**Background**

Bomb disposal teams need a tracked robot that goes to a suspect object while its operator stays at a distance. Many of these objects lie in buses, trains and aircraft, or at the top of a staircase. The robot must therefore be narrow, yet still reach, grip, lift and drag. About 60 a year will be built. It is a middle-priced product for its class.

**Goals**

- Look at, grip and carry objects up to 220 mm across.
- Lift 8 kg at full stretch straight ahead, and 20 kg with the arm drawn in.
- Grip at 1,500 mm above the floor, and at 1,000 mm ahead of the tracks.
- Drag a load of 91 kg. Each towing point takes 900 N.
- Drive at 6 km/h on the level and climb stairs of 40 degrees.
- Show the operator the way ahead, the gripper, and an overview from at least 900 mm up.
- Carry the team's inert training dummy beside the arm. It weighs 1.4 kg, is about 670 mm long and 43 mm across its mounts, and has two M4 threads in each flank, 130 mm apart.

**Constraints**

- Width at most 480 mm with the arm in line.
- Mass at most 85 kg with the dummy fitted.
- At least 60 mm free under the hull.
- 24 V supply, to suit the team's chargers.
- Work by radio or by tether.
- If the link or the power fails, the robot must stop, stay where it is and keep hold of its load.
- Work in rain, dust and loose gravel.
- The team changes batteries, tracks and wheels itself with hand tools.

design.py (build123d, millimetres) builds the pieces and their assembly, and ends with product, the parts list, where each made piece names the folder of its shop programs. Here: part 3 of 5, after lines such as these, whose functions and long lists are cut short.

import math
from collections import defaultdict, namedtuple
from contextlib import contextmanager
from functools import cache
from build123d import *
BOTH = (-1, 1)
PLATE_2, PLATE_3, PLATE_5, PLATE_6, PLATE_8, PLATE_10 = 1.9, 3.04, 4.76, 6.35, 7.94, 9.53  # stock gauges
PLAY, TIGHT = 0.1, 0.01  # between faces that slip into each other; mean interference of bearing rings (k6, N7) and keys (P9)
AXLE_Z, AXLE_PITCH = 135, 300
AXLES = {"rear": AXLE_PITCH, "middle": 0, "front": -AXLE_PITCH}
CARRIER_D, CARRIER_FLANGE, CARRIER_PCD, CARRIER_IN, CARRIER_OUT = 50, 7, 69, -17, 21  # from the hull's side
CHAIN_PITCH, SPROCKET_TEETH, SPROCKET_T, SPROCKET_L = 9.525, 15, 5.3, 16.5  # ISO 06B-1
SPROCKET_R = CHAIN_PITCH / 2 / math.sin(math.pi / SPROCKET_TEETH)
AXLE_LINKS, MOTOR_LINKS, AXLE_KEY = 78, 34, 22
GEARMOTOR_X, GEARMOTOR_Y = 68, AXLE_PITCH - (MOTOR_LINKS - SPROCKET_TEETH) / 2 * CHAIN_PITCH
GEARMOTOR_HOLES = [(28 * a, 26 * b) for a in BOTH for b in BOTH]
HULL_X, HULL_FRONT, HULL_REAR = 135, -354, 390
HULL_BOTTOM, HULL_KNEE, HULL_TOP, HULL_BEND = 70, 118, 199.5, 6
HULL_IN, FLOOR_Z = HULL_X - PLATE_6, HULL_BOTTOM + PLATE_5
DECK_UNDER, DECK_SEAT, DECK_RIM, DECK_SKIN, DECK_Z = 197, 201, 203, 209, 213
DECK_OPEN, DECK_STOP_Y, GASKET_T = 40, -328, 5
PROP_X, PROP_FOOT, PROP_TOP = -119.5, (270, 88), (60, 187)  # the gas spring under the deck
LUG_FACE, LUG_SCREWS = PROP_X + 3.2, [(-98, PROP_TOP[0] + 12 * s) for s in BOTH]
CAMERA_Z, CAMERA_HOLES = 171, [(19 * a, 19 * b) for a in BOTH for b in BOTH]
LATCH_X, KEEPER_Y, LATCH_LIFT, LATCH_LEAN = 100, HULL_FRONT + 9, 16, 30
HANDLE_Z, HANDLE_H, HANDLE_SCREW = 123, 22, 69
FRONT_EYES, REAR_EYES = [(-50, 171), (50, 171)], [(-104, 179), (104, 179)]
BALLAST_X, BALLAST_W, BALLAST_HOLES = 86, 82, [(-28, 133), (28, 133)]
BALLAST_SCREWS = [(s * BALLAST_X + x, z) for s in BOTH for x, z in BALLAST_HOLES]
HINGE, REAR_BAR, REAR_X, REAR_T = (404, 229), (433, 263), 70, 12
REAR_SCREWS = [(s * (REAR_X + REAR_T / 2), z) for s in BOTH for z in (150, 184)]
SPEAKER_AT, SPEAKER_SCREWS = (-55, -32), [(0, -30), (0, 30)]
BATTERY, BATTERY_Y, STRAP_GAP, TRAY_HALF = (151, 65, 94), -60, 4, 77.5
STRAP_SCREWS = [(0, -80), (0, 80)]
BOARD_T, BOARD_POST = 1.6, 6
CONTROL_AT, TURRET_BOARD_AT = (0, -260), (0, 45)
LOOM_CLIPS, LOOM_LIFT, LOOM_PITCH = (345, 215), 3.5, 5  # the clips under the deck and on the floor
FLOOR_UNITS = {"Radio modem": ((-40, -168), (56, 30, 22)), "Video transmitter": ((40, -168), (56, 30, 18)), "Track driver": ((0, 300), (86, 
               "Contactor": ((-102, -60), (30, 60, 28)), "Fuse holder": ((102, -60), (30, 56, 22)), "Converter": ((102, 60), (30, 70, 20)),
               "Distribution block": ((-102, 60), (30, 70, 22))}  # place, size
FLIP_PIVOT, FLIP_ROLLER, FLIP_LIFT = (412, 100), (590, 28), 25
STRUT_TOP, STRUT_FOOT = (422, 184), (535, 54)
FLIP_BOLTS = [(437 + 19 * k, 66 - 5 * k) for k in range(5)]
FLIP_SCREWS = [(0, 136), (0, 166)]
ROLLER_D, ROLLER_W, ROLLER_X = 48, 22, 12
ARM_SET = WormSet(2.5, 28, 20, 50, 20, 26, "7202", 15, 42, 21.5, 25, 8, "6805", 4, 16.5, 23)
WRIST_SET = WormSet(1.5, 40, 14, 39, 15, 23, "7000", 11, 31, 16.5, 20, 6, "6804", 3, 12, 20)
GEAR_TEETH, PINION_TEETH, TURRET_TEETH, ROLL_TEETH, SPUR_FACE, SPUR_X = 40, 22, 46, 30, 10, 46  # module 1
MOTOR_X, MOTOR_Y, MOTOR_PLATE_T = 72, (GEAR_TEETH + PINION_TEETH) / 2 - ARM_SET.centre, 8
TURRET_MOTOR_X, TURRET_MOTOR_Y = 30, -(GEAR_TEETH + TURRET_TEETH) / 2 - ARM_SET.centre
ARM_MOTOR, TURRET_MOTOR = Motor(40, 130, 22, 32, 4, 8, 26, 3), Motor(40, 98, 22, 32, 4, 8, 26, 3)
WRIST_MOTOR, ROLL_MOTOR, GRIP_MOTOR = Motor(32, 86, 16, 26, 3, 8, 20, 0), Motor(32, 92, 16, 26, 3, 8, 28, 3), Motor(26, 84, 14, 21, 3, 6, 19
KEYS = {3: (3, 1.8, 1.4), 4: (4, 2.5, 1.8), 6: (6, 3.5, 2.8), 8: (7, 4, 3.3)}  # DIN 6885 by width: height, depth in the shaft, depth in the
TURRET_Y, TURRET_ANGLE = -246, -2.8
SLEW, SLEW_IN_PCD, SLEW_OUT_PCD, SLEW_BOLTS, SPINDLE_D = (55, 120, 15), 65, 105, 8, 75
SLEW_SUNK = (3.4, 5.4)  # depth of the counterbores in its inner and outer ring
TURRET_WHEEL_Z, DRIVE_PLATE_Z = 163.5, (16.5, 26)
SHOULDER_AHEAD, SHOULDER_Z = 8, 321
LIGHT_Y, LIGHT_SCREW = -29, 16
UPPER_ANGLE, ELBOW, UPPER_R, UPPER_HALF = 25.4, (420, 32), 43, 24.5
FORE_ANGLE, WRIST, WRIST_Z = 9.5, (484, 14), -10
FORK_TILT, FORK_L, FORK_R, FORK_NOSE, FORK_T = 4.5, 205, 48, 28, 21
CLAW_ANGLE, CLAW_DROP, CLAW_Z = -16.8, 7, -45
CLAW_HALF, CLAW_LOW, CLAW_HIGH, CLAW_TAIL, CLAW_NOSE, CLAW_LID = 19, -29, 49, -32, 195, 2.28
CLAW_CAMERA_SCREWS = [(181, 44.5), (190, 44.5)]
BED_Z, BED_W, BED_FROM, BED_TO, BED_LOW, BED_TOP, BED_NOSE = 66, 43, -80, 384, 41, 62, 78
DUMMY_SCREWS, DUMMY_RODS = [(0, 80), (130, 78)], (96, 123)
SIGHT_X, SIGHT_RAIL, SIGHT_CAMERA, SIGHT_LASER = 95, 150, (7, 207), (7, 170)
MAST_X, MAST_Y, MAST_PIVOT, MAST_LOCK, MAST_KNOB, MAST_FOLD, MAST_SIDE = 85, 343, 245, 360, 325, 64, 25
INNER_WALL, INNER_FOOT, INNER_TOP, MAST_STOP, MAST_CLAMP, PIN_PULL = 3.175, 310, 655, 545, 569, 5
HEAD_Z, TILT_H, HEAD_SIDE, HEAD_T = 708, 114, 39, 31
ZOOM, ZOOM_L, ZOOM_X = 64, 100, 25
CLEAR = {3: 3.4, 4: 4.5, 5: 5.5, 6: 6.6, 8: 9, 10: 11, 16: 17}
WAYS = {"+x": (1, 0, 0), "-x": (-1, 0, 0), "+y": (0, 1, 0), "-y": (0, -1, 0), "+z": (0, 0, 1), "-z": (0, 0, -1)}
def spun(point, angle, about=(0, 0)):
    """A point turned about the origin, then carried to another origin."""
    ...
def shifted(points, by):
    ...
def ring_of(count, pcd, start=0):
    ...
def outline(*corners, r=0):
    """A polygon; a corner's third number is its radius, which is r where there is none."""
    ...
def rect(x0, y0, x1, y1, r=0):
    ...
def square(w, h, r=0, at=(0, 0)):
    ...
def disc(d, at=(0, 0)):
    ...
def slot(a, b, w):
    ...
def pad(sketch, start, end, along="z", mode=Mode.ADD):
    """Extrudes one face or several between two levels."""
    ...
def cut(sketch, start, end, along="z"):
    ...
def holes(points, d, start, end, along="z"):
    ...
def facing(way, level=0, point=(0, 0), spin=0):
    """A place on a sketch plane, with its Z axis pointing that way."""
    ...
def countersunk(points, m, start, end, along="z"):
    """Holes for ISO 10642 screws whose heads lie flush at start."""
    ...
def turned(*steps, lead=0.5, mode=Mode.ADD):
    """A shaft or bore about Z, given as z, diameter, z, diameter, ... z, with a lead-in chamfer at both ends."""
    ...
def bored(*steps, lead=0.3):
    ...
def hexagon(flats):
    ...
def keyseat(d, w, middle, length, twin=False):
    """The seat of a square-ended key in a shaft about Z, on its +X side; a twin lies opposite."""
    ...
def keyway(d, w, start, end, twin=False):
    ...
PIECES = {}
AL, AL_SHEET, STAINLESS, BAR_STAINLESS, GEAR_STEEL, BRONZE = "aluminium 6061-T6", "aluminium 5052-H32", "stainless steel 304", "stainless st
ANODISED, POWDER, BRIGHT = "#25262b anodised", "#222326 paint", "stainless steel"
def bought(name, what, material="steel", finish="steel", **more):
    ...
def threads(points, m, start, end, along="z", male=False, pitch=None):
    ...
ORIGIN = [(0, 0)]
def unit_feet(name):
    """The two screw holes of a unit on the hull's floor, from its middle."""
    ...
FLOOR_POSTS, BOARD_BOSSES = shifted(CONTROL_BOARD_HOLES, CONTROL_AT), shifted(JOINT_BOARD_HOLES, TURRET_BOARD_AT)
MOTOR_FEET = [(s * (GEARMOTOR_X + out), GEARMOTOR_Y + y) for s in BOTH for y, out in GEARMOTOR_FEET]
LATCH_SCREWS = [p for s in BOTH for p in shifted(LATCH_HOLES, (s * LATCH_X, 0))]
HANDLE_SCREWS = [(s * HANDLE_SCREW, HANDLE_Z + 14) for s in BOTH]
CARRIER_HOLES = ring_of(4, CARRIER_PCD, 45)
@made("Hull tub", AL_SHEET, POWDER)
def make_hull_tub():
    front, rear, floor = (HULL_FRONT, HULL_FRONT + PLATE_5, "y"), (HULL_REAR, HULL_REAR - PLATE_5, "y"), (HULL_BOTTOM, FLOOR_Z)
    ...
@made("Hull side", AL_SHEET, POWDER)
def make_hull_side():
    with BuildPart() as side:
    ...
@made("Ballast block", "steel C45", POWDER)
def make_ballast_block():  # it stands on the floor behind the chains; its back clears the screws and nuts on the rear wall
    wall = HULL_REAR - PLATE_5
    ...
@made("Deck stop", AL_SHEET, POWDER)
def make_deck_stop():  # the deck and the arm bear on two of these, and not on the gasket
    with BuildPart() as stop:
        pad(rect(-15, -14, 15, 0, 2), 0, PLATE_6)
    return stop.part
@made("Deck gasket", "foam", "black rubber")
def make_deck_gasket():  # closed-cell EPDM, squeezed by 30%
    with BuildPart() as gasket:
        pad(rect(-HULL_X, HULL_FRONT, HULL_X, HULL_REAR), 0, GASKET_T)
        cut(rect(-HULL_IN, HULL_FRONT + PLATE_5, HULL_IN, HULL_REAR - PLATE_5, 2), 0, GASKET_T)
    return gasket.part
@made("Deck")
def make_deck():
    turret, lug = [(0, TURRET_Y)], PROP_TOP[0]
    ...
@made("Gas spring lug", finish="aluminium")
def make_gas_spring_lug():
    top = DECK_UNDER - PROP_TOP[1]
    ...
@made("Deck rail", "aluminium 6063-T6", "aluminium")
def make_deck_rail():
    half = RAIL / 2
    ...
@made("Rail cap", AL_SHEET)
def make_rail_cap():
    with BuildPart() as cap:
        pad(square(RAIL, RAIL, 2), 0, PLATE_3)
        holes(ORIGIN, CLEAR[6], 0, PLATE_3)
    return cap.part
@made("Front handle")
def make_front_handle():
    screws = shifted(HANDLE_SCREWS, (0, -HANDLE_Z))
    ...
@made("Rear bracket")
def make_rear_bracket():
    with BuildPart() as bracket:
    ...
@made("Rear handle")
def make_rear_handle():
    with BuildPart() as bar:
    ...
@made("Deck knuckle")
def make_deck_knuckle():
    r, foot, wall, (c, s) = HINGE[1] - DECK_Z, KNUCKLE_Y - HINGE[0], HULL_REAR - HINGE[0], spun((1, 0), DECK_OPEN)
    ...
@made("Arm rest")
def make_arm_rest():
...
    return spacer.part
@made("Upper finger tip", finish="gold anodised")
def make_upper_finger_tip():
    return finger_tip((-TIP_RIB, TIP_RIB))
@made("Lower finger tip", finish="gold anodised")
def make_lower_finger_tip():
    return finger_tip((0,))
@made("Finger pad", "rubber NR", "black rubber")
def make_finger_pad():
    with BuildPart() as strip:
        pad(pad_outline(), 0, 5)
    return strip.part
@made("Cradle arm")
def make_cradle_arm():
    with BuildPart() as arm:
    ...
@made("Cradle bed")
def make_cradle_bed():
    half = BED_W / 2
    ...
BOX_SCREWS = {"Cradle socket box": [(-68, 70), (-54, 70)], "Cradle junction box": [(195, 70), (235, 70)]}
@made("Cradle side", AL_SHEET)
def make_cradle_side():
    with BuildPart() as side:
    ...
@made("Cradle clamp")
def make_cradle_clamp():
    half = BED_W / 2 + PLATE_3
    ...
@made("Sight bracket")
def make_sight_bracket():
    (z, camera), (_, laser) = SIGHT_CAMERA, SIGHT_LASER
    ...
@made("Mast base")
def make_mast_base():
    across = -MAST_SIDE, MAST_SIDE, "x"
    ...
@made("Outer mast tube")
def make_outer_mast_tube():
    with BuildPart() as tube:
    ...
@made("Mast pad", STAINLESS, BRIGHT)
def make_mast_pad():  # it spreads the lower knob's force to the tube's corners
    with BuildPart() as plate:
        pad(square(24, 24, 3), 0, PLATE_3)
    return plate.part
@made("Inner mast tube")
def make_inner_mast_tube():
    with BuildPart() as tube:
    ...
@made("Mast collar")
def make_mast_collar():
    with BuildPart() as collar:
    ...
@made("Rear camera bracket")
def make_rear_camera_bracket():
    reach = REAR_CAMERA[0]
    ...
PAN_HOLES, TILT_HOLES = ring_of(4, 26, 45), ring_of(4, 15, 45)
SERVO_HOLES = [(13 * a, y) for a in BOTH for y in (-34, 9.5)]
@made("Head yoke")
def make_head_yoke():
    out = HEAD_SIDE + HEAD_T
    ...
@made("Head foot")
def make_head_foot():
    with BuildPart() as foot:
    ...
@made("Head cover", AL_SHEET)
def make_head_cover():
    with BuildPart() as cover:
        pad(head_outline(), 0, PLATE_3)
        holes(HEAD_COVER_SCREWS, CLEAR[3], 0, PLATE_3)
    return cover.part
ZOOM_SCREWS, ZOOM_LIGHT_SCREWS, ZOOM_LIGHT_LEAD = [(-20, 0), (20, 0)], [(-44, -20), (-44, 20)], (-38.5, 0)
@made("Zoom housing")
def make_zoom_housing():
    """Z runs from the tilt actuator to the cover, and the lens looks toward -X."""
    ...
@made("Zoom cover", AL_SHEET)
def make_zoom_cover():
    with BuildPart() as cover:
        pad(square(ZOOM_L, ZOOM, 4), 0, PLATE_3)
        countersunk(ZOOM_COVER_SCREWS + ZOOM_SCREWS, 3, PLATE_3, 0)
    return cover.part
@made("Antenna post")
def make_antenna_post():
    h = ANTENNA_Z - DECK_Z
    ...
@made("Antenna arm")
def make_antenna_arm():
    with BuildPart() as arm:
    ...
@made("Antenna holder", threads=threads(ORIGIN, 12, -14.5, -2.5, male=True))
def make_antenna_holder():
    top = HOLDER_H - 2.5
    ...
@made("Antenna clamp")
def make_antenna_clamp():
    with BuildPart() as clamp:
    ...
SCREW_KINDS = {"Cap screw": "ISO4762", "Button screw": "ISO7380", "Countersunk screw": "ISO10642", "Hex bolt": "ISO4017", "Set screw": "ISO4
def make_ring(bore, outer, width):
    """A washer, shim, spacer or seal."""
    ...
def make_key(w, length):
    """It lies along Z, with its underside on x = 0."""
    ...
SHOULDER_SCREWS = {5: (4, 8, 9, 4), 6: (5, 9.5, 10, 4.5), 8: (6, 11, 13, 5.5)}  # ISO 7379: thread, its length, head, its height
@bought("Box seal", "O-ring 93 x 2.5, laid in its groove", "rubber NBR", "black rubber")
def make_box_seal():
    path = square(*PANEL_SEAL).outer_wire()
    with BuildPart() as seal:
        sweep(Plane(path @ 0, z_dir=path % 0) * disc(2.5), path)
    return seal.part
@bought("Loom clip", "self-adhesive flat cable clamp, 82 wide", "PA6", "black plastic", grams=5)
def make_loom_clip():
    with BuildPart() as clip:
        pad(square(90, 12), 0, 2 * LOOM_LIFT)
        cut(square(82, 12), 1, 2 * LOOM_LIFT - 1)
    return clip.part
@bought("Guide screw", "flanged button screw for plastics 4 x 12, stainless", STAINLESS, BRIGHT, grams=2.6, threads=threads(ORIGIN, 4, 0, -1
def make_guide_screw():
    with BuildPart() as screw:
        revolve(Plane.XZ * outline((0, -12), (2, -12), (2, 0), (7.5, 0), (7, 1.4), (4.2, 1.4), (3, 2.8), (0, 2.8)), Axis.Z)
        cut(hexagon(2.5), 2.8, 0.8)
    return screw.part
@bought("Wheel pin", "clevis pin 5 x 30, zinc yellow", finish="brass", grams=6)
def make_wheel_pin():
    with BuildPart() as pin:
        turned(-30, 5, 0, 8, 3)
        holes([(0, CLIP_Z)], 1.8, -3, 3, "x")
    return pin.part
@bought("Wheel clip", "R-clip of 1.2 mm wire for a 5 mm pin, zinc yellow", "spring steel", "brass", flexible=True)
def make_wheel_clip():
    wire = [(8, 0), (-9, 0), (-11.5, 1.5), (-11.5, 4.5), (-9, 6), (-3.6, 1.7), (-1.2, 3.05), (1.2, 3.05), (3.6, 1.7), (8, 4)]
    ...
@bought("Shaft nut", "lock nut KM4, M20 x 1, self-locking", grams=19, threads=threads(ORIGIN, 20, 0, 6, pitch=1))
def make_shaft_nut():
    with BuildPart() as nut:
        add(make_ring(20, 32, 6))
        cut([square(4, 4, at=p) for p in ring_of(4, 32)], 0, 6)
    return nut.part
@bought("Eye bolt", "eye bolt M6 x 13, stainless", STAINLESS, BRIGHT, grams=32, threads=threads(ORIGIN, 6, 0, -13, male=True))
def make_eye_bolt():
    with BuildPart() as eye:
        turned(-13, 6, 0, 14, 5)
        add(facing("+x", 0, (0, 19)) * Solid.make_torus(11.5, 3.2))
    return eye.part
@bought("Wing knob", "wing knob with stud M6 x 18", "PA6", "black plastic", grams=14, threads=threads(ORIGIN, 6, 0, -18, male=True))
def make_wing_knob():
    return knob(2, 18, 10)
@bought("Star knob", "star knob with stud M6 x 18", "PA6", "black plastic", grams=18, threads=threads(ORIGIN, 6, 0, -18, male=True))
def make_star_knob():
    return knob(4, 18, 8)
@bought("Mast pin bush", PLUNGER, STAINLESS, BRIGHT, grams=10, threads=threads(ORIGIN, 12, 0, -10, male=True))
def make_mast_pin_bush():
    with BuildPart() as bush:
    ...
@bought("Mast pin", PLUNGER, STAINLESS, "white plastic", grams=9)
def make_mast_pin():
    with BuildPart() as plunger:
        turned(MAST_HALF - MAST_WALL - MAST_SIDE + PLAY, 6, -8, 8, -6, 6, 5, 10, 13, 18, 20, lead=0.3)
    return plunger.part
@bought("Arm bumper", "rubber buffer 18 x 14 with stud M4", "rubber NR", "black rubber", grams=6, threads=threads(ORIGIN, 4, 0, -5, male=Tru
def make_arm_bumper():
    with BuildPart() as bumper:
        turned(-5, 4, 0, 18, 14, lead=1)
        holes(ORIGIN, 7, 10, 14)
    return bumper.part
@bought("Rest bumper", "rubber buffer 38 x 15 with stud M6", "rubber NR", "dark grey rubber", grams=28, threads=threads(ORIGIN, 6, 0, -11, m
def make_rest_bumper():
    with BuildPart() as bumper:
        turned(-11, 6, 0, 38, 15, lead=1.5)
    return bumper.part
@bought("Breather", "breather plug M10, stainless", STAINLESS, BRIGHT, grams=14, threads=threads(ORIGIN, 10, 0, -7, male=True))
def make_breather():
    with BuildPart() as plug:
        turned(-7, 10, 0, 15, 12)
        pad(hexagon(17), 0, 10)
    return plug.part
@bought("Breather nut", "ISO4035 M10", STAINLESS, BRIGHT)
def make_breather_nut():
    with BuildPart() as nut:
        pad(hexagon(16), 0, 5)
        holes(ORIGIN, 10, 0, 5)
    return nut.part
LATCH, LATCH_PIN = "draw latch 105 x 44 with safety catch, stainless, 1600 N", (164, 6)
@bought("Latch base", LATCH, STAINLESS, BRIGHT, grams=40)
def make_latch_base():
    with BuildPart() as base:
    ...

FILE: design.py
@bought("Latch lever", LATCH, STAINLESS, BRIGHT, grams=45)
def make_latch_lever():
    with BuildPart() as lever:
        pad(outline((108, 14, 1), (150, 4, 4), (180, 4, 3), (180, 16, 3), (108, 17, 1)), -9, 9, "x")
        cut(rect(-7.5, 100, 7.5, 172), 0, 14.5)
        pad(disc(3, LATCH_PIN), -10.7, 10.7, "x")
        pad(rect(-9, 158, 9, 204, 4), 16.2, 19.2)  # the bail, shut over the keeper's hook
        cut(rect(-6, 161, 6, 201, 1), 15, 20)
    return lever.part


@bought("Latch keeper", "corner keeper for the draw latch, stainless", STAINLESS, BRIGHT, grams=25)
def make_latch_keeper():
    with BuildPart() as keeper:
        pad(outline((193, 0), (DECK_Z, 0), (DECK_Z, -15), (DECK_Z + 1.5, -15), (DECK_Z + 1.5, 2, 2), (193, 2)), -22, 22, "x")
        pad(outline((194, 2), (201, 2), (201, 19.4), (204, 21.2), (204, 23), (197, 23, 3)), -5, 5, "x")
        holes([(-16, -9), (16, -9)], CLEAR[4], DECK_Z, DECK_Z + 2, "y")
    return keeper.part


@bought("Slot nut", "slot nut M5 for one-inch T-slot profile", grams=4, threads=threads(ORIGIN, 5, 0, 4))
def make_slot_nut():
    with BuildPart() as nut:
        pad(outline((-6.4, 0), (6.4, 0), (6.4, 1.5), (4, 4), (-4, 4), (-6.4, 1.5)), -8, 8, "y")
        holes(ORIGIN, 5, 0, 4)
    return nut.part


# ---------------------------------------------------------------- Bought drive parts

@bought("Sprocket", "sprocket 06B-1, 15 teeth, bore 20, keyway 6, faced to 16.5 long by its supplier", "steel C45", grams=100)
def make_sprocket():
    gap = [(SPROCKET_R - 6.4, 0, 3.3), (SPROCKET_R + 4, -6.2, 0), (SPROCKET_R + 4, 6.2, 0)]
    with BuildPart() as sprocket:
        turned(0, 49.3, SPROCKET_T, 34, SPROCKET_L)
        cut([outline(*[(*spun(c, 360 * k / SPROCKET_TEETH), c[2]) for c in gap]) for k in range(SPROCKET_TEETH)], 0, SPROCKET_T)
        holes(ORIGIN, 20, 0, SPROCKET_L)
        keyway(20, 6, 0, SPROCKET_L)
    return sprocket.part


def chain(links):
    """Rollers between two rows of plates, round sprockets at the origin and on +X; the plates are drawn as bands"""
    run = (links - SPROCKET_TEETH) / 2
    ends, rollers = ((0, 0), (run * CHAIN_PITCH, 0)), []
    for k in range(links // 2):
        x, y = (k * CHAIN_PITCH, SPROCKET_R) if k < run else spun((0, SPROCKET_R), (run - k) * 360 / SPROCKET_TEETH, ends[1])
        rollers += [(x, y), (ends[1][0] - x, -y)]
    with BuildPart() as loop:
        for s in BOTH:
            pad(slot(*ends, 2 * SPROCKET_R + 8.2), 2.86 * s, 5.4 * s)
        cut(slot(*ends, 2 * SPROCKET_R - 8.2), -6, 6)
        pad([disc(6.35, p) for p in rollers], -2.86, 2.86)
    return loop.part


@bought("Axle chain", f"roller chain 06B-1, simplex, {AXLE_LINKS} pitches", grams=305)
def make_axle_chain():
    return chain(AXLE_LINKS)


@bought("Motor chain", f"roller chain 06B-1, simplex, {MOTOR_LINKS} pitches", grams=133)
def make_motor_chain():
    return chain(MOTOR_LINKS)


GEARMOTOR = "right-angle gear motor 24 V, 300 W, 20 to 1, 170 rpm, 14 N m, with spring brake and encoder"


@bought("Track motor", GEARMOTOR, finish="black paint", grams=2500, threads=threads(GEARMOTOR_HOLES, 6, 0, -12))
def make_track_motor():
    with BuildPart() as motor:
        pad(square(76, 72, 8), -66, 0)
        pad(disc(64, (0, -33)), 38, 152, "x")
        pad(disc(54, (0, -33)), 152, 180, "x")
        holes(GEARMOTOR_HOLES, 6, 0, -12)
        holes(ORIGIN, 25.1, 0, -20)
    return motor.part


ROW_X = HULL_X + ROWS[1] - GEARMOTOR_X  # the motor's sprocket, from the gearbox


@bought("Track motor shaft", GEARMOTOR, grams=160, threads=threads(ORIGIN, 6, ROW_X + 16, ROW_X + 4))
def make_track_motor_shaft():
    with BuildPart() as shaft:
        turned(-20, 25, ROW_X, 20, ROW_X + 16)
        keyseat(20, 6, ROW_X + 7, 10)
        holes(ORIGIN, 6, ROW_X + 16, ROW_X + 4)
    return shaft.part


MOTORS = {"Shoulder motor": (ARM_MOTOR, "planetary gear motor 40 mm, 24 V, 150 W, 88 rpm, 12 N m, encoder", 760),
          "Elbow motor": (ARM_MOTOR, "planetary gear motor 40 mm, 24 V, 150 W, 140 rpm, 7.5 N m, encoder", 760),
          "Turret motor": (TURRET_MOTOR, "planetary gear motor 40 mm, 24 V, 70 W, 50 rpm, 10 N m", 540),
          "Wrist motor": (WRIST_MOTOR, "planetary gear motor 32 mm, 24 V, 70 W, 165 rpm, 3 N m", 340),
          "Roll motor": (ROLL_MOTOR, "planetary gear motor 32 mm, 24 V, 20 W, 10 rpm, 10 N m, encoder", 360),
          "Grip motor": (GRIP_MOTOR, "planetary gear motor 26 mm, 24 V, 60 W, 340 rpm, 1.3 N m, encoder", 220)}
for motor_name, (motor_size, motor_type, motor_grams) in MOTORS.items():
    bought(motor_name, motor_type, grams=motor_grams, threads=threads(ring_of(4, motor_size.pcd, 45), motor_size.screw, 0, -9))
    bought(motor_name + " shaft", motor_type, grams=round(motor_size.shaft ** 2 / 6))


def make_gear_motor(motor):
    with BuildPart() as case:
        turned(-motor.length, motor.d - 4, 12 - motor.length, motor.d - 1, -0.45 * motor.length, motor.d, 0, motor.pilot - 0.05, 2, lead=0.3)
        holes(ring_of(4, motor.pcd, 45), motor.screw, 0, -9)
        holes(ORIGIN, motor.shaft + PLAY, 2, -10)
    return case.part


def make_gear_motor_shaft(motor):
    with BuildPart() as shaft:
        turned(-10, motor.shaft, motor.reach, lead=0.3)
        if motor.key:
            add(Pos(motor.shaft / 2 - KEYS[motor.key][1], 0, motor.reach - 8) * make_key(motor.key, 14))
        else:
            cut(rect(motor.shaft / 2 - 1, -4, 5, 4), 6, motor.reach)
    return shaft.part


SLEW_RING = "bolted crossed roller bearing 55 x 120 x 15, through holes in both rings, static 29.5 kN"


def slew_ring(bore, outer, pcd, start, sunk):
    with BuildPart() as ring:
        add(make_ring(bore, outer, SLEW[2]))
        holes(ring_of(SLEW_BOLTS, pcd, start), CLEAR[5], 0, SLEW[2])
        holes(ring_of(SLEW_BOLTS, pcd, start), 9, 0, sunk)
    return ring.part


@bought("Slewing bearing outer ring", SLEW_RING, grams=620)
def make_slewing_bearing_outer_ring():
    return slew_ring(85.1, SLEW[1], SLEW_OUT_PCD, 0, SLEW_SUNK[1])


@bought("Slewing bearing inner ring", SLEW_RING, grams=360)
def make_slewing_bearing_inner_ring():
    return slew_ring(SLEW[0], 85, SLEW_IN_PCD, 22.5, SLEW_SUNK[0])


for sensor_name, sensor_size in (("Arm angle sensor", ARM_SET), ("Wrist angle sensor", WRIST_SET)):
    bought(sensor_name, f"hollow-shaft potentiometer 10 k, bore {sensor_size.shaft}", "PBT-GF30", "blue plastic", grams=14)
    bought(sensor_name + " rotor", f"hollow-shaft potentiometer 10 k, bore {sensor_size.shaft}", grams=4)


def make_angle_sensor(size):
    t = hub_face(size) - size.face / 2 - 0.5
    with BuildPart() as case:
        add(make_ring(size.shaft + 4.1, 2 * size.sensor + 8, t))
        holes(ORIGIN, size.shaft + 7, 0, 0.3)
        countersunk(sensor_screws(size), 3, t, 0)
    return case.part


def make_angle_sensor_rotor(size):
    return make_ring(size.shaft, size.shaft + 4, hub_face(size) - size.face / 2)


PAN_UNIT, TILT_UNIT = "pan servo actuator 12 V, 1.5 N m, endless, with slip ring", "tilt servo actuator 12 V, 1.5 N m, hollow output"
PAN_H = HEAD_Z - INNER_TOP


@bought("Pan actuator", PAN_UNIT, AL, ANODISED, grams=170, threads=threads([(0, -14)], 5, -7.8, 7.8, "y"))
def make_pan_actuator():
    with BuildPart() as case:
        turned(0, 42, PAN_H - 6, lead=1)
        pad(square(15.6, 15.6, 1), -24, 0)
        holes([(0, -14)], 5, -10, 10, "y")
        holes(ORIGIN, 20.1, PAN_H - 6, PAN_H - 20)
    return case.part


@bought("Pan actuator output", PAN_UNIT, AL, "aluminium", grams=30, threads=threads(PAN_HOLES, 3, 0, -5.5))
def make_pan_actuator_output():
    with BuildPart() as flange:
        turned(-20, 20, -5.5, 38, 0)
        holes(PAN_HOLES, 3, 0, -5.5)
    return flange.part


@bought("Tilt actuator", TILT_UNIT, "PA6-GF30", "black plastic", grams=75, threads=threads(SERVO_HOLES, 3, 0, 7))
def make_tilt_actuator():
    with BuildPart() as case:
        pad(rect(-16, -38, 16, 13, 4), 0, 26)
        holes(SERVO_HOLES, 3, 0, 7)
        holes(ORIGIN, 22.1, 0, 10)
    return case.part


@bought("Tilt actuator output", TILT_UNIT, AL, "aluminium", grams=22, threads=threads(TILT_HOLES, 3, 0, 7))
def make_tilt_actuator_output():
    with BuildPart() as hub:
        add(make_ring(6, 22, HEAD_SIDE + 14 - ZOOM_X))
        holes(TILT_HOLES, 3, 0, 7)
    return hub.part


STRUT = "lockable gas spring 15 x 6, 150 N, rigid when locked up to 2500 N, with clevis and eye"
STRUT_L = math.dist(STRUT_TOP, STRUT_FOOT)
STRUT_STROKE = STRUT_L - math.dist(STRUT_TOP, spun((STRUT_FOOT[0] - FLIP_PIVOT[0], STRUT_FOOT[1] - FLIP_PIVOT[1]), FLIP_LIFT, FLIP_PIVOT))


@bought("Strut cylinder", STRUT, finish="black paint", grams=90)
def make_strut_cylinder():
    with BuildPart() as cylinder:
        turned(5, 8, 42, 15, 118)
        pad(disc(15), -4.5, 4.5, "x")
        holes(ORIGIN, 8.05, -5, 5, "x")
        bored(100 - STRUT_STROKE, 12.1, 108, 6.1, 118, lead=0)
    return cylinder.part


@bought("Strut rod", STRUT, finish="chrome", grams=40)
def make_strut_rod():
    with BuildPart() as rod:
        turned(100, 12, 108, 6, STRUT_L - 18, lead=0)
        pad(outline((-7, STRUT_L - 22), (7, STRUT_L - 22), (7, STRUT_L + 7, 7), (-7, STRUT_L + 7, 7)), -7.85, 7.85, "x")
        cut(rect(-8, STRUT_L - 17, 8, STRUT_L + 8), -4.75, 4.75, "x")
        holes([(0, STRUT_L)], 8.05, -8, 8, "x")
    return rod.part


DECK_SPRING = "lockable gas spring with eyes 6/15, stroke 150, length 365, 400 N, rigid when locked"
PROP_SHUT = math.dist(PROP_FOOT, PROP_TOP)
PROP_OUT = math.dist(PROP_FOOT, spun((PROP_TOP[0] - HINGE[0], PROP_TOP[1] - HINGE[1]), -DECK_OPEN, HINGE))


@bought("Deck spring tube", DECK_SPRING, finish="black paint", grams=90)
def make_deck_spring_tube():
    with BuildPart() as tube:
        turned(-196, 15, -16, 5.8, -4)
        pad(disc(12), -3, 3, "x")
        holes(ORIGIN, 6.1, -3, 3, "x")
        bored(-196, 6.1, -188, 12.1, -30, lead=0)
    return tube.part


@bought("Deck spring rod", DECK_SPRING, finish="chrome", grams=47)
def make_deck_spring_rod():
    with BuildPart() as rod:
        turned(4, 5.8, 16, 6, PROP_OUT - 188, 12, PROP_OUT - 180, lead=0)
        pad(disc(12), -3, 3, "x")
        holes(ORIGIN, 6.1, -3, 3, "x")
    return rod.part


# ---------------------------------------------------------------- Bought electrics

@bought("Battery", "sealed lead-acid battery 12 V 8 Ah", "ABS", "dark grey plastic", grams=2550)
def make_battery():
    with BuildPart() as block:
        pad(rect(-BATTERY[1] / 2, 0, BATTERY[1] / 2, BATTERY[2], 2.5), -BATTERY[0] / 2, BATTERY[0] / 2, "x")
        pad([square(6.3, 0.8, at=(62, 20 * s)) for s in BOTH], BATTERY[2], BATTERY[2] + 6)
    return block.part


bought("Radio modem", "radio modem 900 MHz, 12 V 3 W", AL, "aluminium", grams=70)
bought("Video transmitter", "video transmitter 2.4 GHz with five-way switcher, 12 V 5 W", AL, "aluminium", grams=60)
bought("Track driver", "dual motor driver 24 V, 2 x 32 A (64 A peak), with two brake outputs", AL, "blue paint", grams=130)
bought("Contactor", "contactor 24 V coil 3 W, 100 A", "PA6-GF30", "black plastic", grams=120)
bought("Fuse holder", "two-way fuse holder with a 40 A fuse and a 5 A fuse", "PA6-GF30", "red plastic", grams=45)
bought("Distribution block", "terminal block with plus and minus bars, 60 A, and a 15 A fuse", "PA6-GF30", "grey plastic", grams=70)
bought("Converter", "dc converter 24 V to 12 V, 60 W", AL, "aluminium", grams=80)


def make_floor_unit(name):
    w, length, h = FLOOR_UNITS[name][1]
    with BuildPart() as unit:
        pad(square(w, length, 2), 0, h)
        pad(slot(*unit_feet(name), 10), 0, 3.5)
        holes(unit_feet(name), CLEAR[4], 0, 3.5)
    return unit.part


@bought("Speaker box", "sealed speaker and microphone unit 12 V 5 W", "ABS", "black plastic", grams=140, threads=threads(SPEAKER_SCREWS, 4, 0, 9))
def make_speaker_box():
    with BuildPart() as box:
        pad(square(52, 82, 6), 0, 38)
        fillet(box.edges().group_by(Axis.Z)[-1], 3)
        cut([slot((-14, y), (14, y), 2.5) for y in range(-18, 19, 6)], 36, 38)
        holes(SPEAKER_SCREWS, 4, 0, 9)
    return box.part


def panel_fitting(m, flats, *steps):
    with BuildPart() as fitting:
        turned(-14, m, *steps)
        pad(hexagon(flats), 0, 4)
    return fitting.part


@bought("Arm plug", "sealed socket with its plug, 8.4 x 30, 12 poles, 24 V 5 A", "PBT-GF30", "black plastic", grams=4)
def make_arm_plug():
    with BuildPart() as pair:
        turned(-PLUG_L, 8.4, 0)
    return pair.part


@bought("Cable gland", "cable gland M16 with four-hole insert", "PA6", "black plastic", grams=10, threads=threads(ORIGIN, 16, 0, -14, male=True, pitch=1.5))
def make_cable_gland():
    with BuildPart() as gland:
        add(panel_fitting(16, 20, 6, 17, 20))
        pad(hexagon(19), 7, 16)
        holes(ORIGIN, 11, -14, 20)
    return gland.part


@bought("Power switch", "sealed rotary power switch 24 V 5 A, M12", "PA6", "grey plastic", grams=25, threads=threads(ORIGIN, 12, 0, -14, male=True, pitch=1))
def make_power_switch():
    return panel_fitting(12, 15, 4, 8, 8, 18, 17)


@bought("Video socket", "coaxial panel socket with plug, M6", "brass", "nickel", grams=9, threads=threads(ORIGIN, 6, 0, -14, male=True))
def make_video_socket():
    return panel_fitting(6, 9, 6, 8, 16, 5, 32)


@bought("Tether socket", "sealed circular socket with cap for tether or charger, 8 pins, M16", "brass", "nickel", grams=30, threads=threads(ORIGIN, 16, 0, -14, male=True, pitch=1.5))
def make_tether_socket():
    return panel_fitting(16, 20, 4, 24, 11)


@bought("Stop button", "emergency stop button 24 V 5 A, M16", "PA6", "red plastic", grams=25, threads=threads(ORIGIN, 16, 0, -14, male=True, pitch=1.5))
def make_stop_button():
    return panel_fitting(16, 20, 4, 12, 6, 24, 12)


def lens_face(d, top):
    """A bezel with the room for a window, and behind it for a ring of infrared lamps round the lens."""
    holes(ORIGIN, d - 6, top - 1.5, top)
    cut(disc(d - 6) - disc(15), top - 4.5, top)
    holes(ORIGIN, 9, top - 3.5, top)


@bought("Camera window", "glass window 35.9 x 1.5", "glass", "clear", grams=4)
def make_camera_window():
    with BuildPart() as glass:
        pad(disc(35.9), 0, 1.5)
    return glass.part


@bought("Drive camera", "sealed colour camera with infrared ring, 12 V 2 W", AL, ANODISED, grams=130,
        threads=threads(CAMERA_HOLES, 4, 0, -8) + [t for s in BOTH for t in threads([(0, -18)], 4, 24 * s, 16 * s, "x")])
def make_drive_camera():
    with BuildPart() as camera:
        pad(square(48, 48, 3), -38, 0)
        turned(0, 42, 8)
        lens_face(42, 8)
        cut(disc(46.6) - disc(42.4), -1.15, 0)  # groove of a 43 x 1.5 O-ring
        holes(CAMERA_HOLES, 4, 0, -8)
        for s in BOTH:
            holes([(0, -18)], 4, 24 * s, 16 * s, "x")
    return camera.part


@bought("Lamp ring", "ring of 12 infrared LEDs, 12 V 1 W", "PC", "chrome", grams=4)
def make_lamp_ring():
    with BuildPart() as ring:
        add(make_ring(21, 35.8, 0.8))
        pad([disc(5, p) for p in ring_of(12, 28.5)], 0.8, 2.8)
    return ring.part


@bought("Sight camera", "sealed bullet camera with infrared ring, 12 V 2 W", AL, ANODISED, grams=160, threads=threads(ORIGIN, 6, 0, 11))
def make_sight_camera():
    with BuildPart() as camera:
        turned(0, 46, 44, 52, 66, lead=2)
        lens_face(42, 66)
        holes(ORIGIN, 6, 0, 11)
    return camera.part


@bought("Sight pointer", "green pointer module 12 V 5 mW", AL, ANODISED, grams=70, threads=threads(ORIGIN, 6, 0, 11))
def make_sight_pointer():
    with BuildPart() as pointer:
        turned(0, 19, 68, 23, 74, 19, 112, 22, 134, lead=1)
        holes(ORIGIN, 8, 131, 134)
        holes(ORIGIN, 6, 0, 11)
    return pointer.part

@bought("Claw camera", "sealed colour camera with two lamps and side foot, 24 V 3 W", AL, ANODISED, grams=140)
def make_claw_camera():
    with BuildPart() as camera:
        pad(rect(176.5, 4, 194, CLAW_HIGH, 3), -3.5, 0)
        pad(rect(150, 4, 186, 32, 3), -16, 0)
        pad(rect(0, -48, 40, -16, 3), 120, 194, "x")
        pad(disc(14, (30, -28)), 92, 120, "x")
        holes([(25, -32)], 14, 191, 194, "x")
        pad([disc(4.5, (y, z)) for y in (5, 15, 35) for z in (-42, -22)], 194, 195.5, "x")
        holes(CLAW_CAMERA_SCREWS, CLEAR[3], 0, -3.5)
    return camera.part


@bought("Zoom camera", "zoom block camera 30 x, 12 V 4 W", "ABS", "black plastic", grams=230, threads=threads(ZOOM_SCREWS, 3, ZOOM - PLATE_3, ZOOM - 10))
def make_zoom_camera():
    with BuildPart() as camera:
        pad(rect(-28, -22, 36, 22, 5), 10, ZOOM - PLATE_3)
        pad(disc(38, (0, ZOOM / 2)), -40, -28, "x")
        holes([(0, ZOOM / 2)], 28, -40, -37, "x")
        holes(ZOOM_SCREWS, 3, ZOOM - PLATE_3, ZOOM - 10)
    return camera.part


@bought("Zoom window", "glass window 51.8 x 2", "glass", "clear", grams=10)
def make_zoom_window():
    with BuildPart() as glass:
        pad(disc(51.8), 0, 2)
    return glass.part


@bought("Mast light", "LED bar, 8 lamps, 12 V 4 W", AL, ANODISED, grams=30)
def make_mast_light():
    with BuildPart() as bar:
        pad(rect(-ZOOM_L / 2, -30, -36, 30, 1), -12, 0)
        holes(ZOOM_LIGHT_SCREWS, CLEAR[3], -12, 0)
        holes(ZOOM_LIGHT_SCREWS, 6, -12, -6)
    return bar.part


def lamp_row(count):
    with BuildPart() as row:
        pad(square(5, 7 * count), 0, 0.4)
        pad([disc(5, (0, 7 * k - 3.5 * (count - 1))) for k in range(count)], 0.4, 1.6)
    return row.part


@bought("Mast light lens", "LED bar, 8 lamps, 12 V 4 W", "PC", "white plastic", grams=2)
def make_mast_light_lens():
    return lamp_row(8)


@bought("Turret light", "LED bar, 3 lamps, 12 V 1.5 W", "ABS", "black plastic", grams=8)
def make_turret_light():
    with BuildPart() as bar:
        pad(slot((0, -LIGHT_SCREW), (0, LIGHT_SCREW), 11), 0, 6)
        holes([(0, -LIGHT_SCREW), (0, LIGHT_SCREW)], CLEAR[3], 0, 6)
    return bar.part


@bought("Turret light lens", "LED bar, 3 lamps, 12 V 1.5 W", "PC", "white plastic", grams=1)
def make_turret_light_lens():
    return lamp_row(3)


@bought("Antenna", "sleeve antenna 29 x 167 with N plug", "PVC", "black plastic", grams=110)
def make_antenna():
    with BuildPart() as antenna:
        turned(-36, 8, -24, 15, -10, 12, 0, 29, 167, lead=1)
    return antenna.part


@bought("Video antenna", "stepped sleeve antenna 2.4 GHz with N plug", "PVC", "#8f97b8 plastic", grams=90)
def make_video_antenna():
    with BuildPart() as antenna:
        turned(-36, 8, -24, 15, -10, 12, 0, 29, 6, 22, 30, 17, 46, 14, 167, lead=1)
    return antenna.part


@bought("Cradle socket box", "sealed socket box with plug", AL, ANODISED, grams=70)
def make_cradle_socket_box():
    with BuildPart() as box:
        pad(rect(-78, 54, -44, 84, 8), 0, 24)
        pad(disc(15, (-64, 14)), 26, 54, "y")
        holes(BOX_SCREWS["Cradle socket box"], CLEAR[3], 0, 24)
        holes(BOX_SCREWS["Cradle socket box"], 6.2, 22, 24)
    return box.part


@bought("Cradle junction box", "sealed junction box 70 x 44 x 30", "ABS", "black plastic", grams=60)
def make_cradle_junction_box():
    with BuildPart() as box:
        pad(rect(178, 36, 244, 80, 3), -30, 0)
        holes(BOX_SCREWS["Cradle junction box"], CLEAR[3], -30, 0)
        holes(BOX_SCREWS["Cradle junction box"], 6.2, -30, -22)
    return box.part


@bought("Dummy tool", "inert training dummy, solid cast resin, no bore and no moving parts", "resin", "#4a4b48 plastic", grams=1400,
        threads=threads(DUMMY_SCREWS, 4, BED_W / 2, 14) + threads(DUMMY_SCREWS, 4, -BED_W / 2, -14))
def make_dummy_tool():
    half, (low, high) = BED_W / 2, DUMMY_RODS
    with BuildPart() as dummy:
        pad(outline((BED_TOP, -17), (136, -17, 12), (136, 17, 12), (BED_TOP, 17)), -84, 150, "x")
        cut(outline((-85, 100), (-50, 137), (-85, 137)), -17, 17)
        pad(outline((BED_TOP, 1 - half, 8), (128, 1 - half, 16), (128, half - 1, 16), (BED_TOP, half - 1, 8)), 150, 358, "x")
        cut([rect(x, 88, x + 5, 108) for x in range(170, 300, 12)], half - 2, half)
        pad(disc(22, (high, 0)), 150, 525, "x")
        pad(disc(21.6, (low, 0)), 358, 480, "x")
        pad(disc(30, (low - 1, 0)), 478, 514, "x")
        pad(outline((low - 22, -17), (low + 13, -17, 14), (low + 13, 17, 14), (low - 22, 17)), BED_TO + 6, BED_TO + 11, "x")
        holes([(high, 0)], 17, 522, 525, "x")
        pad(rect(478, high + 8, 496, high + 26, 3), -6, 6)
        pad(rect(134, -10, SIGHT_RAIL, 10, 2.5), -45, 140, "x")
        pad(rect(-45, 145, -20, 168, 6), -9, 9)
        pad(outline((-84, 92), (-108, 80), (-146, -4), (-112, -14), (-84, 52), r=5), -13, 13)
        pad(rect(-90, 66, -80, 90), -13, 13)
        pad(disc(17, (108, 23)) - disc(8, (108, 24)), -72, -68, "x")
        pad([disc(12, p) for p in DUMMY_SCREWS], -half, half)
        for s in BOTH:
            holes(DUMMY_SCREWS, 4, s * half, s * 14)
    return dummy.part


# ---------------------------------------------------------------- Fitting: each call places copies, and notes their body, their joins and their step

PLACES, BODIES, JOINS, ORDER, JOINTS, COUPLES, LOOPS, DRIVES, STOPS, WHEELS = defaultdict(list), defaultdict(list), [], [], [], [], [], [], [], []
bench = {"frame": Location(), "body": "hull", "steps": ORDER}
HERE, SIDE, OVER = Location(), Location(Plane.YZ), Rot(180, 0, 0)


def point(frame, *p):
    return [round(v, 3) for v in (frame * Pos(*p)).position]


def heading(frame, way):
    return [round(v, 6) for v in (frame * Pos(*WAYS.get(way, way))).position - frame.position]


def toward(sign, axis):
    return ("+" if sign > 0 else "-") + axis


@contextmanager
def within(frame=None, body=None, steps=None):
    before = dict(bench)
    bench.update({k: v for k, v in (("frame", frame), ("body", body), ("steps", steps)) if v is not None})
    yield
    bench.update(before)


def step(copies, way, frame, travel):
    """way: the side that they come from, a list of moves out of their place, or how they are laid in place."""
    how = {"path": [heading(frame, move) for move in way]} if isinstance(way, list) else {"from": heading(frame, way), "travel": travel} if way in WAYS else {"in_place": way}
    bench["steps"].append({"put": list(copies), **(how if bench["steps"] else {})})


@contextmanager
def group(name, way="+z", travel=150):
    """What is built aside, and then fitted as one."""
    steps = []
    with within(steps=steps):
        yield
    bench["steps"].append({"group": name, "steps": steps})
    step(["@" + name], way, bench["frame"], travel)


def enter(name, place, body=None):
    PLACES[name].append(bench["frame"] * place)
    BODIES[body or bench["body"]].append(f"{name}-{len(PLACES[name])}")
    return BODIES[body or bench["body"]][-1]


def put(name, place=HERE, way=None, body=None, travel=100, **joins):
    """One copy; it comes along its own Z axis unless a way is given."""
    copy = enter(name, place, body)
    step([copy], way or "+z", bench["frame"] if way else bench["frame"] * place, travel)
    JOINS.extend([copy, other, kind] for kind, other in joins.items())
    return copy


def put_unit(*parts, way=None, travel=80):
    """The parts of one bought unit, each as (name, place, body)."""
    copies = [enter(*part) for part in parts]
    step(copies, way or "+z", bench["frame"] if way else bench["frame"] * parts[0][1], travel)
    return copies


def put_all(name, way, level, points=ORIGIN, travel=50, path=None):
    return put_unit(*[(name, facing(way, level, p)) for p in points], way=path, travel=travel)


def screws(kind, m, length, way, level, points=ORIGIN, path=None):
    """Their heads bear at that level and look that way."""
    kind = kind if kind in SCREW_KINDS else kind + " screw"
    name = f"{kind} M{m}x{length}"
    PIECES[name] = {"bought": f"{SCREW_KINDS[kind]} M{m}x{length}", "finish": BRIGHT}
    return put_all(name, way, level, points, length + 15, path)


def nuts(m, way, level, points):
    PIECES[f"Lock nut M{m}"] = {"bought": f"ISO10511 M{m}", "finish": BRIGHT}
    return put_all(f"Lock nut M{m}", way, level, points)


def shoulder_screws(d, length, way, level, points):
    name, (m, reach, _, _) = f"Shoulder screw {d}x{length}", SHOULDER_SCREWS[d]
    bought(name, f"shoulder screw {d} x {length}, M{m}, ISO 7379, 12.9, plated", "alloy steel 12.9", "zinc steel", threads=threads(ORIGIN, m, -length, -length - reach, male=True))
    return put_all(name, way, level, points, length + 25)


def pivots(d, length, axis, points, middle=0, side=1):
    """Shoulder screws with their heads toward that side, and their nuts."""
    pins = shoulder_screws(d, length, toward(side, axis), middle + side * length / 2, points)
    nuts(SHOULDER_SCREWS[d][0], toward(-side, axis), middle - side * length / 2, points)
    return pins


RING_KINDS = {"Washer": ("washer", STAINLESS, BRIGHT), "Shim": ("shim ring DIN 988", STAINLESS, BRIGHT), "Spacer": ("spacer sleeve", AL, "aluminium"),
              "Grommet": ("cable bush cut from tube", "silicone", "black rubber"), "Seal": ("radial shaft seal", "rubber NBR", "black rubber"), "Thrust washer": ("thrust washer", BRONZE, "bronze")}


def ring(kind, bore, outer, width):
    name, (what, material, finish) = f"{kind} {bore:g}x{outer:g}x{width:g}", RING_KINDS[kind]
    bought(name, f"{what} {bore:g} x {outer:g} x {width:g}", material, finish)
    return name


def o_ring(bore, cord):
    PIECES[f"O-ring {bore}x{cord}"] = {"bought": f"ORING {bore}x{cord}", "material": "rubber NBR", "finish": "black rubber"}
    return f"O-ring {bore}x{cord}"


def key(w, d, middle, length, shaft=HERE, twin=False):
    """It is tapped into its seat, and the hub shuts it in."""
    bought(f"Key {w}x{length}", f"parallel key DIN 6885 B {w} x {KEYS[w][0]} x {length}", "steel C45")
    for angle in (0, 180) if twin else (0,):
        with within(bench["frame"] * shaft * Rot(0, 0, angle)):
            put(f"Key {w}x{length}", Pos(d / 2 - KEYS[w][1], 0, middle), "+x")


def put_camera(name, place, top):
    """A sealed camera, with the lamps and the window that its maker bonds in."""
    camera = put(name, place)
    put("Lamp ring", place * Pos(0, 0, top - 4.5), glue=camera)
    put("Camera window", place * Pos(0, 0, top - 1.5), glue=camera)


def bearing(number, place, inner_body, outer_body, shaft=None, seat=None):
    names = [f"Bearing {number} {part} ring" for part in ("inner", "outer")]
    for name in names:
        PIECES[name] = {"bought": f"angular contact ball bearing {number} B", "material": "bearing steel 100Cr6", "finish": "steel"} if number[0] == "7" else {"bought": f"BEARING {number}"}
    rings = put_unit((names[0], place, inner_body), (names[1], place, outer_body))
    JOINS.extend([a, b, "press"] for a, b in zip(rings, (shaft, seat)) if b)
    return rings


def joint(name, on, frame, kind="hinge", moves=None, **more):
    """A joint about or along the Z axis of that frame."""
    JOINTS.append({"name": name, "type": kind, "on": on, "moves": moves or name, "at": point(frame, 0, 0, 0), "axis": heading(frame, "+z"), **more})


def couple(follows, drive, between, **how):
    COUPLES.append({"follows": follows, "drive": drive, "between": between, **how})


def pin_loop(bodies, frame):
    LOOPS.append({"between": bodies, "at": point(frame, 0, 0, 0), "axis": heading(frame, "+z")})


def drive(name, motor, rated, peak, speed, brake=True, **more):
    DRIVES.append({"joint": name, "by": motor, "rated": rated, "peak": peak, "speed": speed, "brake": brake, **more})


# ---------------------------------------------------------------- Frames of the links

TURRET = Pos(0, TURRET_Y) * Rot(0, 0, TURRET_ANGLE)
TURRET_DRIVE = Pos(0, TURRET_Y, TURRET_WHEEL_Z) * OVER
TURRET_BOARD = facing("-z", DECK_RIM, TURRET_BOARD_AT, 180)
SHOULDER = TURRET * Pos(0, -SHOULDER_AHEAD, SHOULDER_Z) * SIDE
UPPER = SHOULDER * Rot(0, 0, UPPER_ANGLE)
ELBOW_DRIVE = UPPER * Pos(*ELBOW) * Rot(0, 180, 0)
FORE = ELBOW_DRIVE * Rot(0, 0, UPPER_ANGLE + FORE_ANGLE)
FORK = FORE * Rot(0, 0, FORK_TILT)
CRADLE = FORK * Pos(FORK_L, 0)
CUFF = FORE * Pos(*WRIST, WRIST_Z)
HAND = CUFF * Rot(0, 0, CLAW_ANGLE - FORE_ANGLE)
CLAW = HAND * Pos(0, -CLAW_DROP, CLAW_Z)
MAST = Pos(MAST_X, MAST_Y)
HEAD = MAST * Pos(0, 0, HEAD_Z)
SIDES = {-1: "right", 1: "left"}


# ---------------------------------------------------------------- Order of assembly

def fit_hull():
    tub = put("Hull tub")
    for s in BOTH:
        wall = put("Hull side", facing("+x", HULL_IN if s > 0 else -HULL_X), toward(s, "x"), weld=tub)  # TIG, corner seam
        put("Deck stop", facing("+x", s * (HULL_IN - PLATE_6 / 2) - PLATE_6 / 2, (DECK_STOP_Y, DECK_UNDER)), "+z", weld=wall)
    put("Deck gasket", Pos(0, 0, HULL_TOP), glue=tub)
    with group("front camera", [(0, 30, 0), (0, 0, 80)]), within(facing("-y", HULL_FRONT + PLATE_5, (0, CAMERA_Z))):
        put_camera("Drive camera", HERE, 8)
        put(o_ring(43, 1.5), Pos(0, 0, -0.4))
    screws("Button", 4, 12, "-y", HULL_FRONT, shifted(CAMERA_HOLES, (0, CAMERA_Z)))
    put("Front handle", Pos(0, HULL_FRONT, HANDLE_Z), "-y")
    screws("Cap", 6, 30, "-y", HULL_FRONT - 14, HANDLE_SCREWS)
    put_all("Eye bolt", "-y", HULL_FRONT, FRONT_EYES)
    nuts(6, "+y", HULL_FRONT + PLATE_5, HANDLE_SCREWS + FRONT_EYES)
    with group("rear handle", "+y"):
        put("Rear handle", facing("+x", 0, REAR_BAR))
        for s in BOTH:
            put("Rear bracket", facing("+x", s * (REAR_X + REAR_T / 2)), toward(s, "x"))
            screws("Button", 8, 25, toward(s, "x"), s * (REAR_X + REAR_T), [REAR_BAR])
    screws("Cap", 6, 16, "-y", HULL_REAR - PLATE_5, REAR_SCREWS)
    put_all("Eye bolt", "+y", HULL_REAR, REAR_EYES)
    nuts(6, "-y", HULL_REAR - PLATE_5, REAR_EYES)
    for s in BOTH:
        put("Ballast block", Pos(s * BALLAST_X, 0), [(0, -12, 0), (0, 0, 150)])
    screws("Cap", 6, 16, "+y", HULL_REAR, BALLAST_SCREWS)

def fit_flip_bar():
    half, out = PLATE_10 / 2, PLATE_10 / 2 + PLATE_6
    strut = Location(Plane((0, *STRUT_FOOT), x_dir=(1, 0, 0), z_dir=Vector(0, *STRUT_TOP) - Vector(0, *STRUT_FOOT)))
    put("Flip bracket", SIDE, "+y")
    screws("Cap", 5, 16, "-y", HULL_REAR - PLATE_5, FLIP_SCREWS)
    with within(body="flip bar"):
        with group("flip bar", "+y"):
            put("Flip plate", facing("+x", -out))
            put("Flip spacer", facing("+x", -half))
            put("Roller axle", facing("+x", 0, FLIP_ROLLER))
            put("Flip plate", facing("+x", half))
            screws("Button", 4, 30, "-x", -out, FLIP_BOLTS)
            nuts(4, "+x", out, FLIP_BOLTS)
            for s, side in SIDES.items():
                put("Flip roller", facing(toward(s, "x"), s * ROLLER_X, FLIP_ROLLER), body=f"{side} roller")
                put_all(ring("Washer", 6.4, 18, 1.6), toward(s, "x"), s * ROLLER_END, [FLIP_ROLLER])
                screws("Button", 6, 12, toward(s, "x"), s * (ROLLER_END + 1.6), [FLIP_ROLLER])
        for s in BOTH:
            put_all(ring("Shim", 8, 14, 1.2), toward(s, "x"), s * out, [FLIP_PIVOT, STRUT_FOOT])
        pivots(8, 25, "x", [FLIP_PIVOT])
        spring = put_unit(("Strut cylinder", strut, "strut"), ("Strut rod", strut, "strut rod"), way=[(0, 45, 40)])
        pivots(8, 25, "x", [STRUT_FOOT])
    pivots(8, 16, "x", [STRUT_TOP])
    joint("flip bar", "hull", facing("+x", 0, FLIP_PIVOT), range=[0, FLIP_LIFT], holds_by=spring)
    joint("strut", "flip bar", facing("+x", 0, STRUT_FOOT))
    joint("strut rod", "strut", strut, "slide", range=[-STRUT_STROKE, 0])
    pin_loop(["strut rod", "hull"], facing("+x", 0, STRUT_TOP))
    STOPS.extend({"joint": "flip bar", "at": end, "between": spring} for end in (0, FLIP_LIFT))
    for s, side in SIDES.items():
        joint(f"{side} roller", "flip bar", facing("+x", s * (ROLLER_X + ROLLER_W / 2), FLIP_ROLLER))


def end_screw(way, level):
    put_all(ring("Washer", 6.4, 25, 1.5), way, level)
    screws("Button", 6, 12, way, level + 1.5 * WAYS[way][2])


def fit_drive(s):
    """The gearmotor, three axles and their chains."""
    side, out, sprockets = SIDES[s], toward(s, "x"), {}
    rotor, at = f"{side} track motor", (out, s * GEARMOTOR_X, (GEARMOTOR_Y, AXLE_Z))
    with group(rotor):
        motor = put_unit(("Track motor", facing(*at, 180)), ("Track motor shaft", facing(*at, -90 * s), rotor))
        with within(body=rotor):
            key(6, 20, ROW_X + 7, 10, facing(*at, -90 * s))
        with within(facing(*at, 90 - 90 * s)):
            put("Gearmotor bracket")
            screws("Cap", 6, 16, "+z", PLATE_5, GEARMOTOR_HOLES)
        with within(facing(*at, -90 * s), rotor):
            driver = put("Sprocket", Pos(0, 0, ROW_X))
            end_screw("+z", ROW_X + SPROCKET_L)
    feet = [p for p in MOTOR_FEET if p[0] * s > 0]
    screws("Countersunk", 5, 16, "-z", HULL_BOTTOM, feet)
    nuts(5, "+z", FLOOR_Z + PLATE_5, feet)
    joint(rotor, "hull", facing("+x", *at[1:]))
    for name, y in AXLES.items():
        body, frame = f"{side} {name} wheel", facing(out, s * HULL_X, (y, AXLE_Z), s * (90 if y else -90))
        with group(f"{side} {name} axle", out), within(frame, body):
            carrier = put("Axle carrier", body="hull")
            put(o_ring(52, 3.5), Pos(0, 0, 0.95), "-z", "hull")
            rings = bearing("6004", facing("-z", -5), body, "hull", seat=carrier)
            put("Axle spacer", Pos(0, 0, -5))
            rings += bearing("6004", Pos(0, 0, 1), body, "hull", seat=carrier)
            axle = put("Axle")
            JOINS.extend([inner, axle, "press"] for inner in rings[::2])
            put(ring("Seal", 25, 42, 7), Pos(0, 0, CARRIER_OUT - 7), body="hull", press=carrier)
            key(6, 20, ROWS[0], AXLE_KEY)
            sprockets[name] = [put("Sprocket", Pos(0, 0, z), "-z") for z in ROWS]  # all six axle units are alike
            end_screw("-z", ROWS[1])
        with within(frame):
            screws("Cap", 5, 14, "+z", CARRIER_FLANGE, CARRIER_HOLES)
        joint(body, "hull", facing("+x", s * HULL_X, (y, AXLE_Z)))
    rear, middle, front = [f"{side} {name} wheel" for name in AXLES]
    for piece, row, y, follows, leads, pair in (("Axle chain", 0, AXLE_PITCH, middle, rear, [sprockets["middle"][0], sprockets["rear"][0]]),
                                                ("Axle chain", 1, -AXLE_PITCH, front, middle, [sprockets["front"][1], sprockets["middle"][1]]),
                                                ("Motor chain", 1, AXLE_PITCH, rotor, rear, [driver, sprockets["rear"][1]])):
        place = facing(toward(-y, "x"), s * (HULL_X + ROWS[row] + SPROCKET_T / 2), (y, AXLE_Z), 180 * (y > 0))
        couple(follows, leads, pair, belt=put(piece, place, "wound"))
    drive(rear, motor, 13, 40, 1020)


def fit_electrics():
    for name, (place, _) in FLOOR_UNITS.items():
        put(name, Pos(*place, FLOOR_Z))
        screws("Cap", 4, 8, "+z", FLOOR_Z + 3.5, shifted(unit_feet(name), place))
    put_all(ring("Spacer", 3.2, 6, BOARD_POST), "+z", FLOOR_Z, FLOOR_POSTS)
    put("Control board", Pos(*CONTROL_AT, FLOOR_Z + BOARD_POST))
    screws("Cap", 3, 12, "+z", FLOOR_Z + BOARD_POST + BOARD_T, FLOOR_POSTS)
    put("Loom clip", Pos(0, LOOM_CLIPS[1], FLOOR_Z), glue="Hull tub-1")


def fit_battery():
    with within(Pos(0, BATTERY_Y, FLOOR_Z)):
        put("Battery tray")
        for s in BOTH:
            put("Battery", Pos(0, s * BATTERY[1] / 2, PLATE_2))
        with group("battery strap"):
            strap = put("Battery strap", Pos(0, 0, PLATE_2))
            for s in BOTH:
                put("Battery pad", facing("-z", PLATE_2 + BATTERY[2] + STRAP_GAP, (0, s * BATTERY[1] / 2)), glue=strap)
                put("Battery pad", facing(toward(-s, "y"), s * (BATTERY[1] + STRAP_GAP), (0, BATTERY[2] / 2)), "-z", glue=strap)
        screws("Cap", 4, 8, "+z", 2 * PLATE_2, STRAP_SCREWS)


def fit_deck_spring():
    line = Location(Plane((PROP_X, *PROP_FOOT), x_dir=(1, 0, 0), z_dir=Vector(0, *PROP_TOP) - Vector(0, *PROP_FOOT)))
    put(ring("Spacer", 6.4, 12, 6), facing("+x", -HULL_IN, PROP_FOOT), "+z", travel=130)
    with group("deck spring"), within(body="deck"):
        spring = put_unit(("Deck spring tube", line * Pos(0, 0, PROP_SHUT), "deck spring"), ("Deck spring rod", line, "deck spring rod"))
        put("Gas spring lug", Pos(LUG_FACE, *PROP_TOP), "+x")
        shoulder_screws(6, 10, "-x", LUG_FACE - 6.5, [PROP_TOP])
    pivots(6, 20, "x", [PROP_FOOT], 10 - HULL_X, -1)
    screws("Button", 5, 14, "+x", HULL_X, [PROP_FOOT])
    nuts(5, "-x", HULL_IN, [PROP_FOOT])
    joint("deck spring rod", "hull", facing("+x", PROP_X, PROP_FOOT))
    joint("deck spring", "deck spring rod", line, "slide", range=[0, PROP_OUT - PROP_SHUT])
    pin_loop(["deck spring", "deck"], facing("+x", PROP_X, PROP_TOP))
    return spring


def hang_deck(spring):
    """Two pins at the rear and two latches at the front; the deck lifts with all that it carries, and lays bare battery, chains and boards."""
    for s, side in SIDES.items():
        pivots(8, 40, "x", [HINGE], s * (REAR_X + REAR_T - 20), s)
        name, place = side + " latch", facing("-y", HULL_FRONT, (s * LATCH_X, 0))
        latch = put_unit(("Latch base", place), ("Latch lever", place, name), way=[(0, -4, 6.9), (0, -60, 0)])
        joint(name, "hull", place * Pos(0, *LATCH_PIN) * Rot(LATCH_LEAN - 90, 0, 0), "slide", range=[0, LATCH_LIFT], holds_by=latch)
        STOPS.extend({"joint": name, "at": end, "between": latch} for end in (0, LATCH_LIFT))
    screws("Button", 4, 8, "-y", HULL_FRONT - 2, LATCH_SCREWS)
    joint("deck", "hull", facing("-x", 0, HINGE), range=[0, DECK_OPEN], after={side + " latch": LATCH_LIFT for side in SIDES.values()}, holds_by=spring)
    STOPS.extend([{"joint": "deck", "at": 0, "between": ["Deck-1", "Deck stop-1"]}, {"joint": "deck", "at": DECK_OPEN, "between": ["Deck knuckle-1", "Hull tub-1"]}])


def fit_gear_motor(name, place, rotor, turn):
    size = MOTORS[name][0]
    with within(bench["frame"] * place):
        motor = put_unit((name, HERE), (name + " shaft", turn, rotor), way="-z")
        screws("Button", size.screw, 16, "+z", MOTOR_PLATE_T, ring_of(4, size.pcd, 45))
    return motor


def fit_pinion(name, place, body):
    with within(bench["frame"] * place, body):
        gear = put(name)
        screws("Set", 4, 4, "+y", 8, [(0, -3.5)])
    return gear


def fit_worm(name, size, wheel_angle):
    """A worm in its bearings and blocks, brought into mesh in the drive's frame. Gives the worm, its spur gear and its turn."""
    kind, housing, body = "Arm" if size is ARM_SET else "Wrist", bench["body"], name + " worm"
    spin, line, gear = -size.teeth * wheel_angle, (-size.centre, 0), None
    place = facing("+x", 0, line, spin)
    with group(body, "-y"):
        shaft = put(kind + " worm", place, body=body)
        for s in BOTH:
            outer = bearing(size.bearing, facing(toward(s, "x"), s * size.seat, line), body, housing, shaft)[1]
            put(kind + " bearing block", Pos(s * size.seat, -size.centre) * Rot(0, 90 - 90 * s, 0), toward(s, "x"), press=outer)
        if size is ARM_SET:
            with within(bench["frame"] * place, body):
                key(4, 12, SPUR_X + 1, 12)
                gear = put("Spur gear", Pos(0, 0, SPUR_X))
                screws("Set", 4, 4, "+y", 10, [(0, SPUR_X - 2.8)])
    joint(body, housing, bench["frame"] * place)
    return shaft, gear, spin


def fit_arm_motor(name, gear, spin):
    """Motor, plate and pinion of the turret, shoulder or elbow, in the drive's frame."""
    kind, teeth, x, y, s = ("Turret", TURRET_TEETH, TURRET_MOTOR_X, TURRET_MOTOR_Y, 1) if name == "turret" else ("Arm", PINION_TEETH, MOTOR_X, MOTOR_Y, -1)
    place, rotor, turn = facing(toward(s, "x"), x, (y, 0)), name + " motor", Rot(0, 0, s * (180 - spin * GEAR_TEETH) / teeth)
    with group(rotor, "-y" if name == "turret" else [(11, 0, 0), (0, 0, 60 if name == "shoulder" else -60)]):
        put("Arm motor plate", Pos(x, y) * Rot(0, 90 + 90 * s, 0))
        motor = fit_gear_motor(name.title() + " motor", place, rotor, turn)
        driver = fit_pinion(kind + " pinion", place * turn * Pos(0, 0, ARM_MOTOR.reach - SPUR_FACE), rotor)
    joint(rotor, bench["body"], bench["frame"] * facing("+x", x, (y, 0)))
    couple(rotor, name + " worm", [driver, gear], ratio=-GEAR_TEETH / teeth)
    return motor


def fit_sensor(size, centre, body):
    name, place = ("Arm" if size is ARM_SET else "Wrist") + " angle sensor", facing("-z", hub_face(size), centre)
    put_unit((name, place), (name + " rotor", place, body))
    screws("Countersunk", 3, 10 if size is ARM_SET else 8, "-z", size.face / 2 + 0.5, shifted(sensor_screws(size), centre))
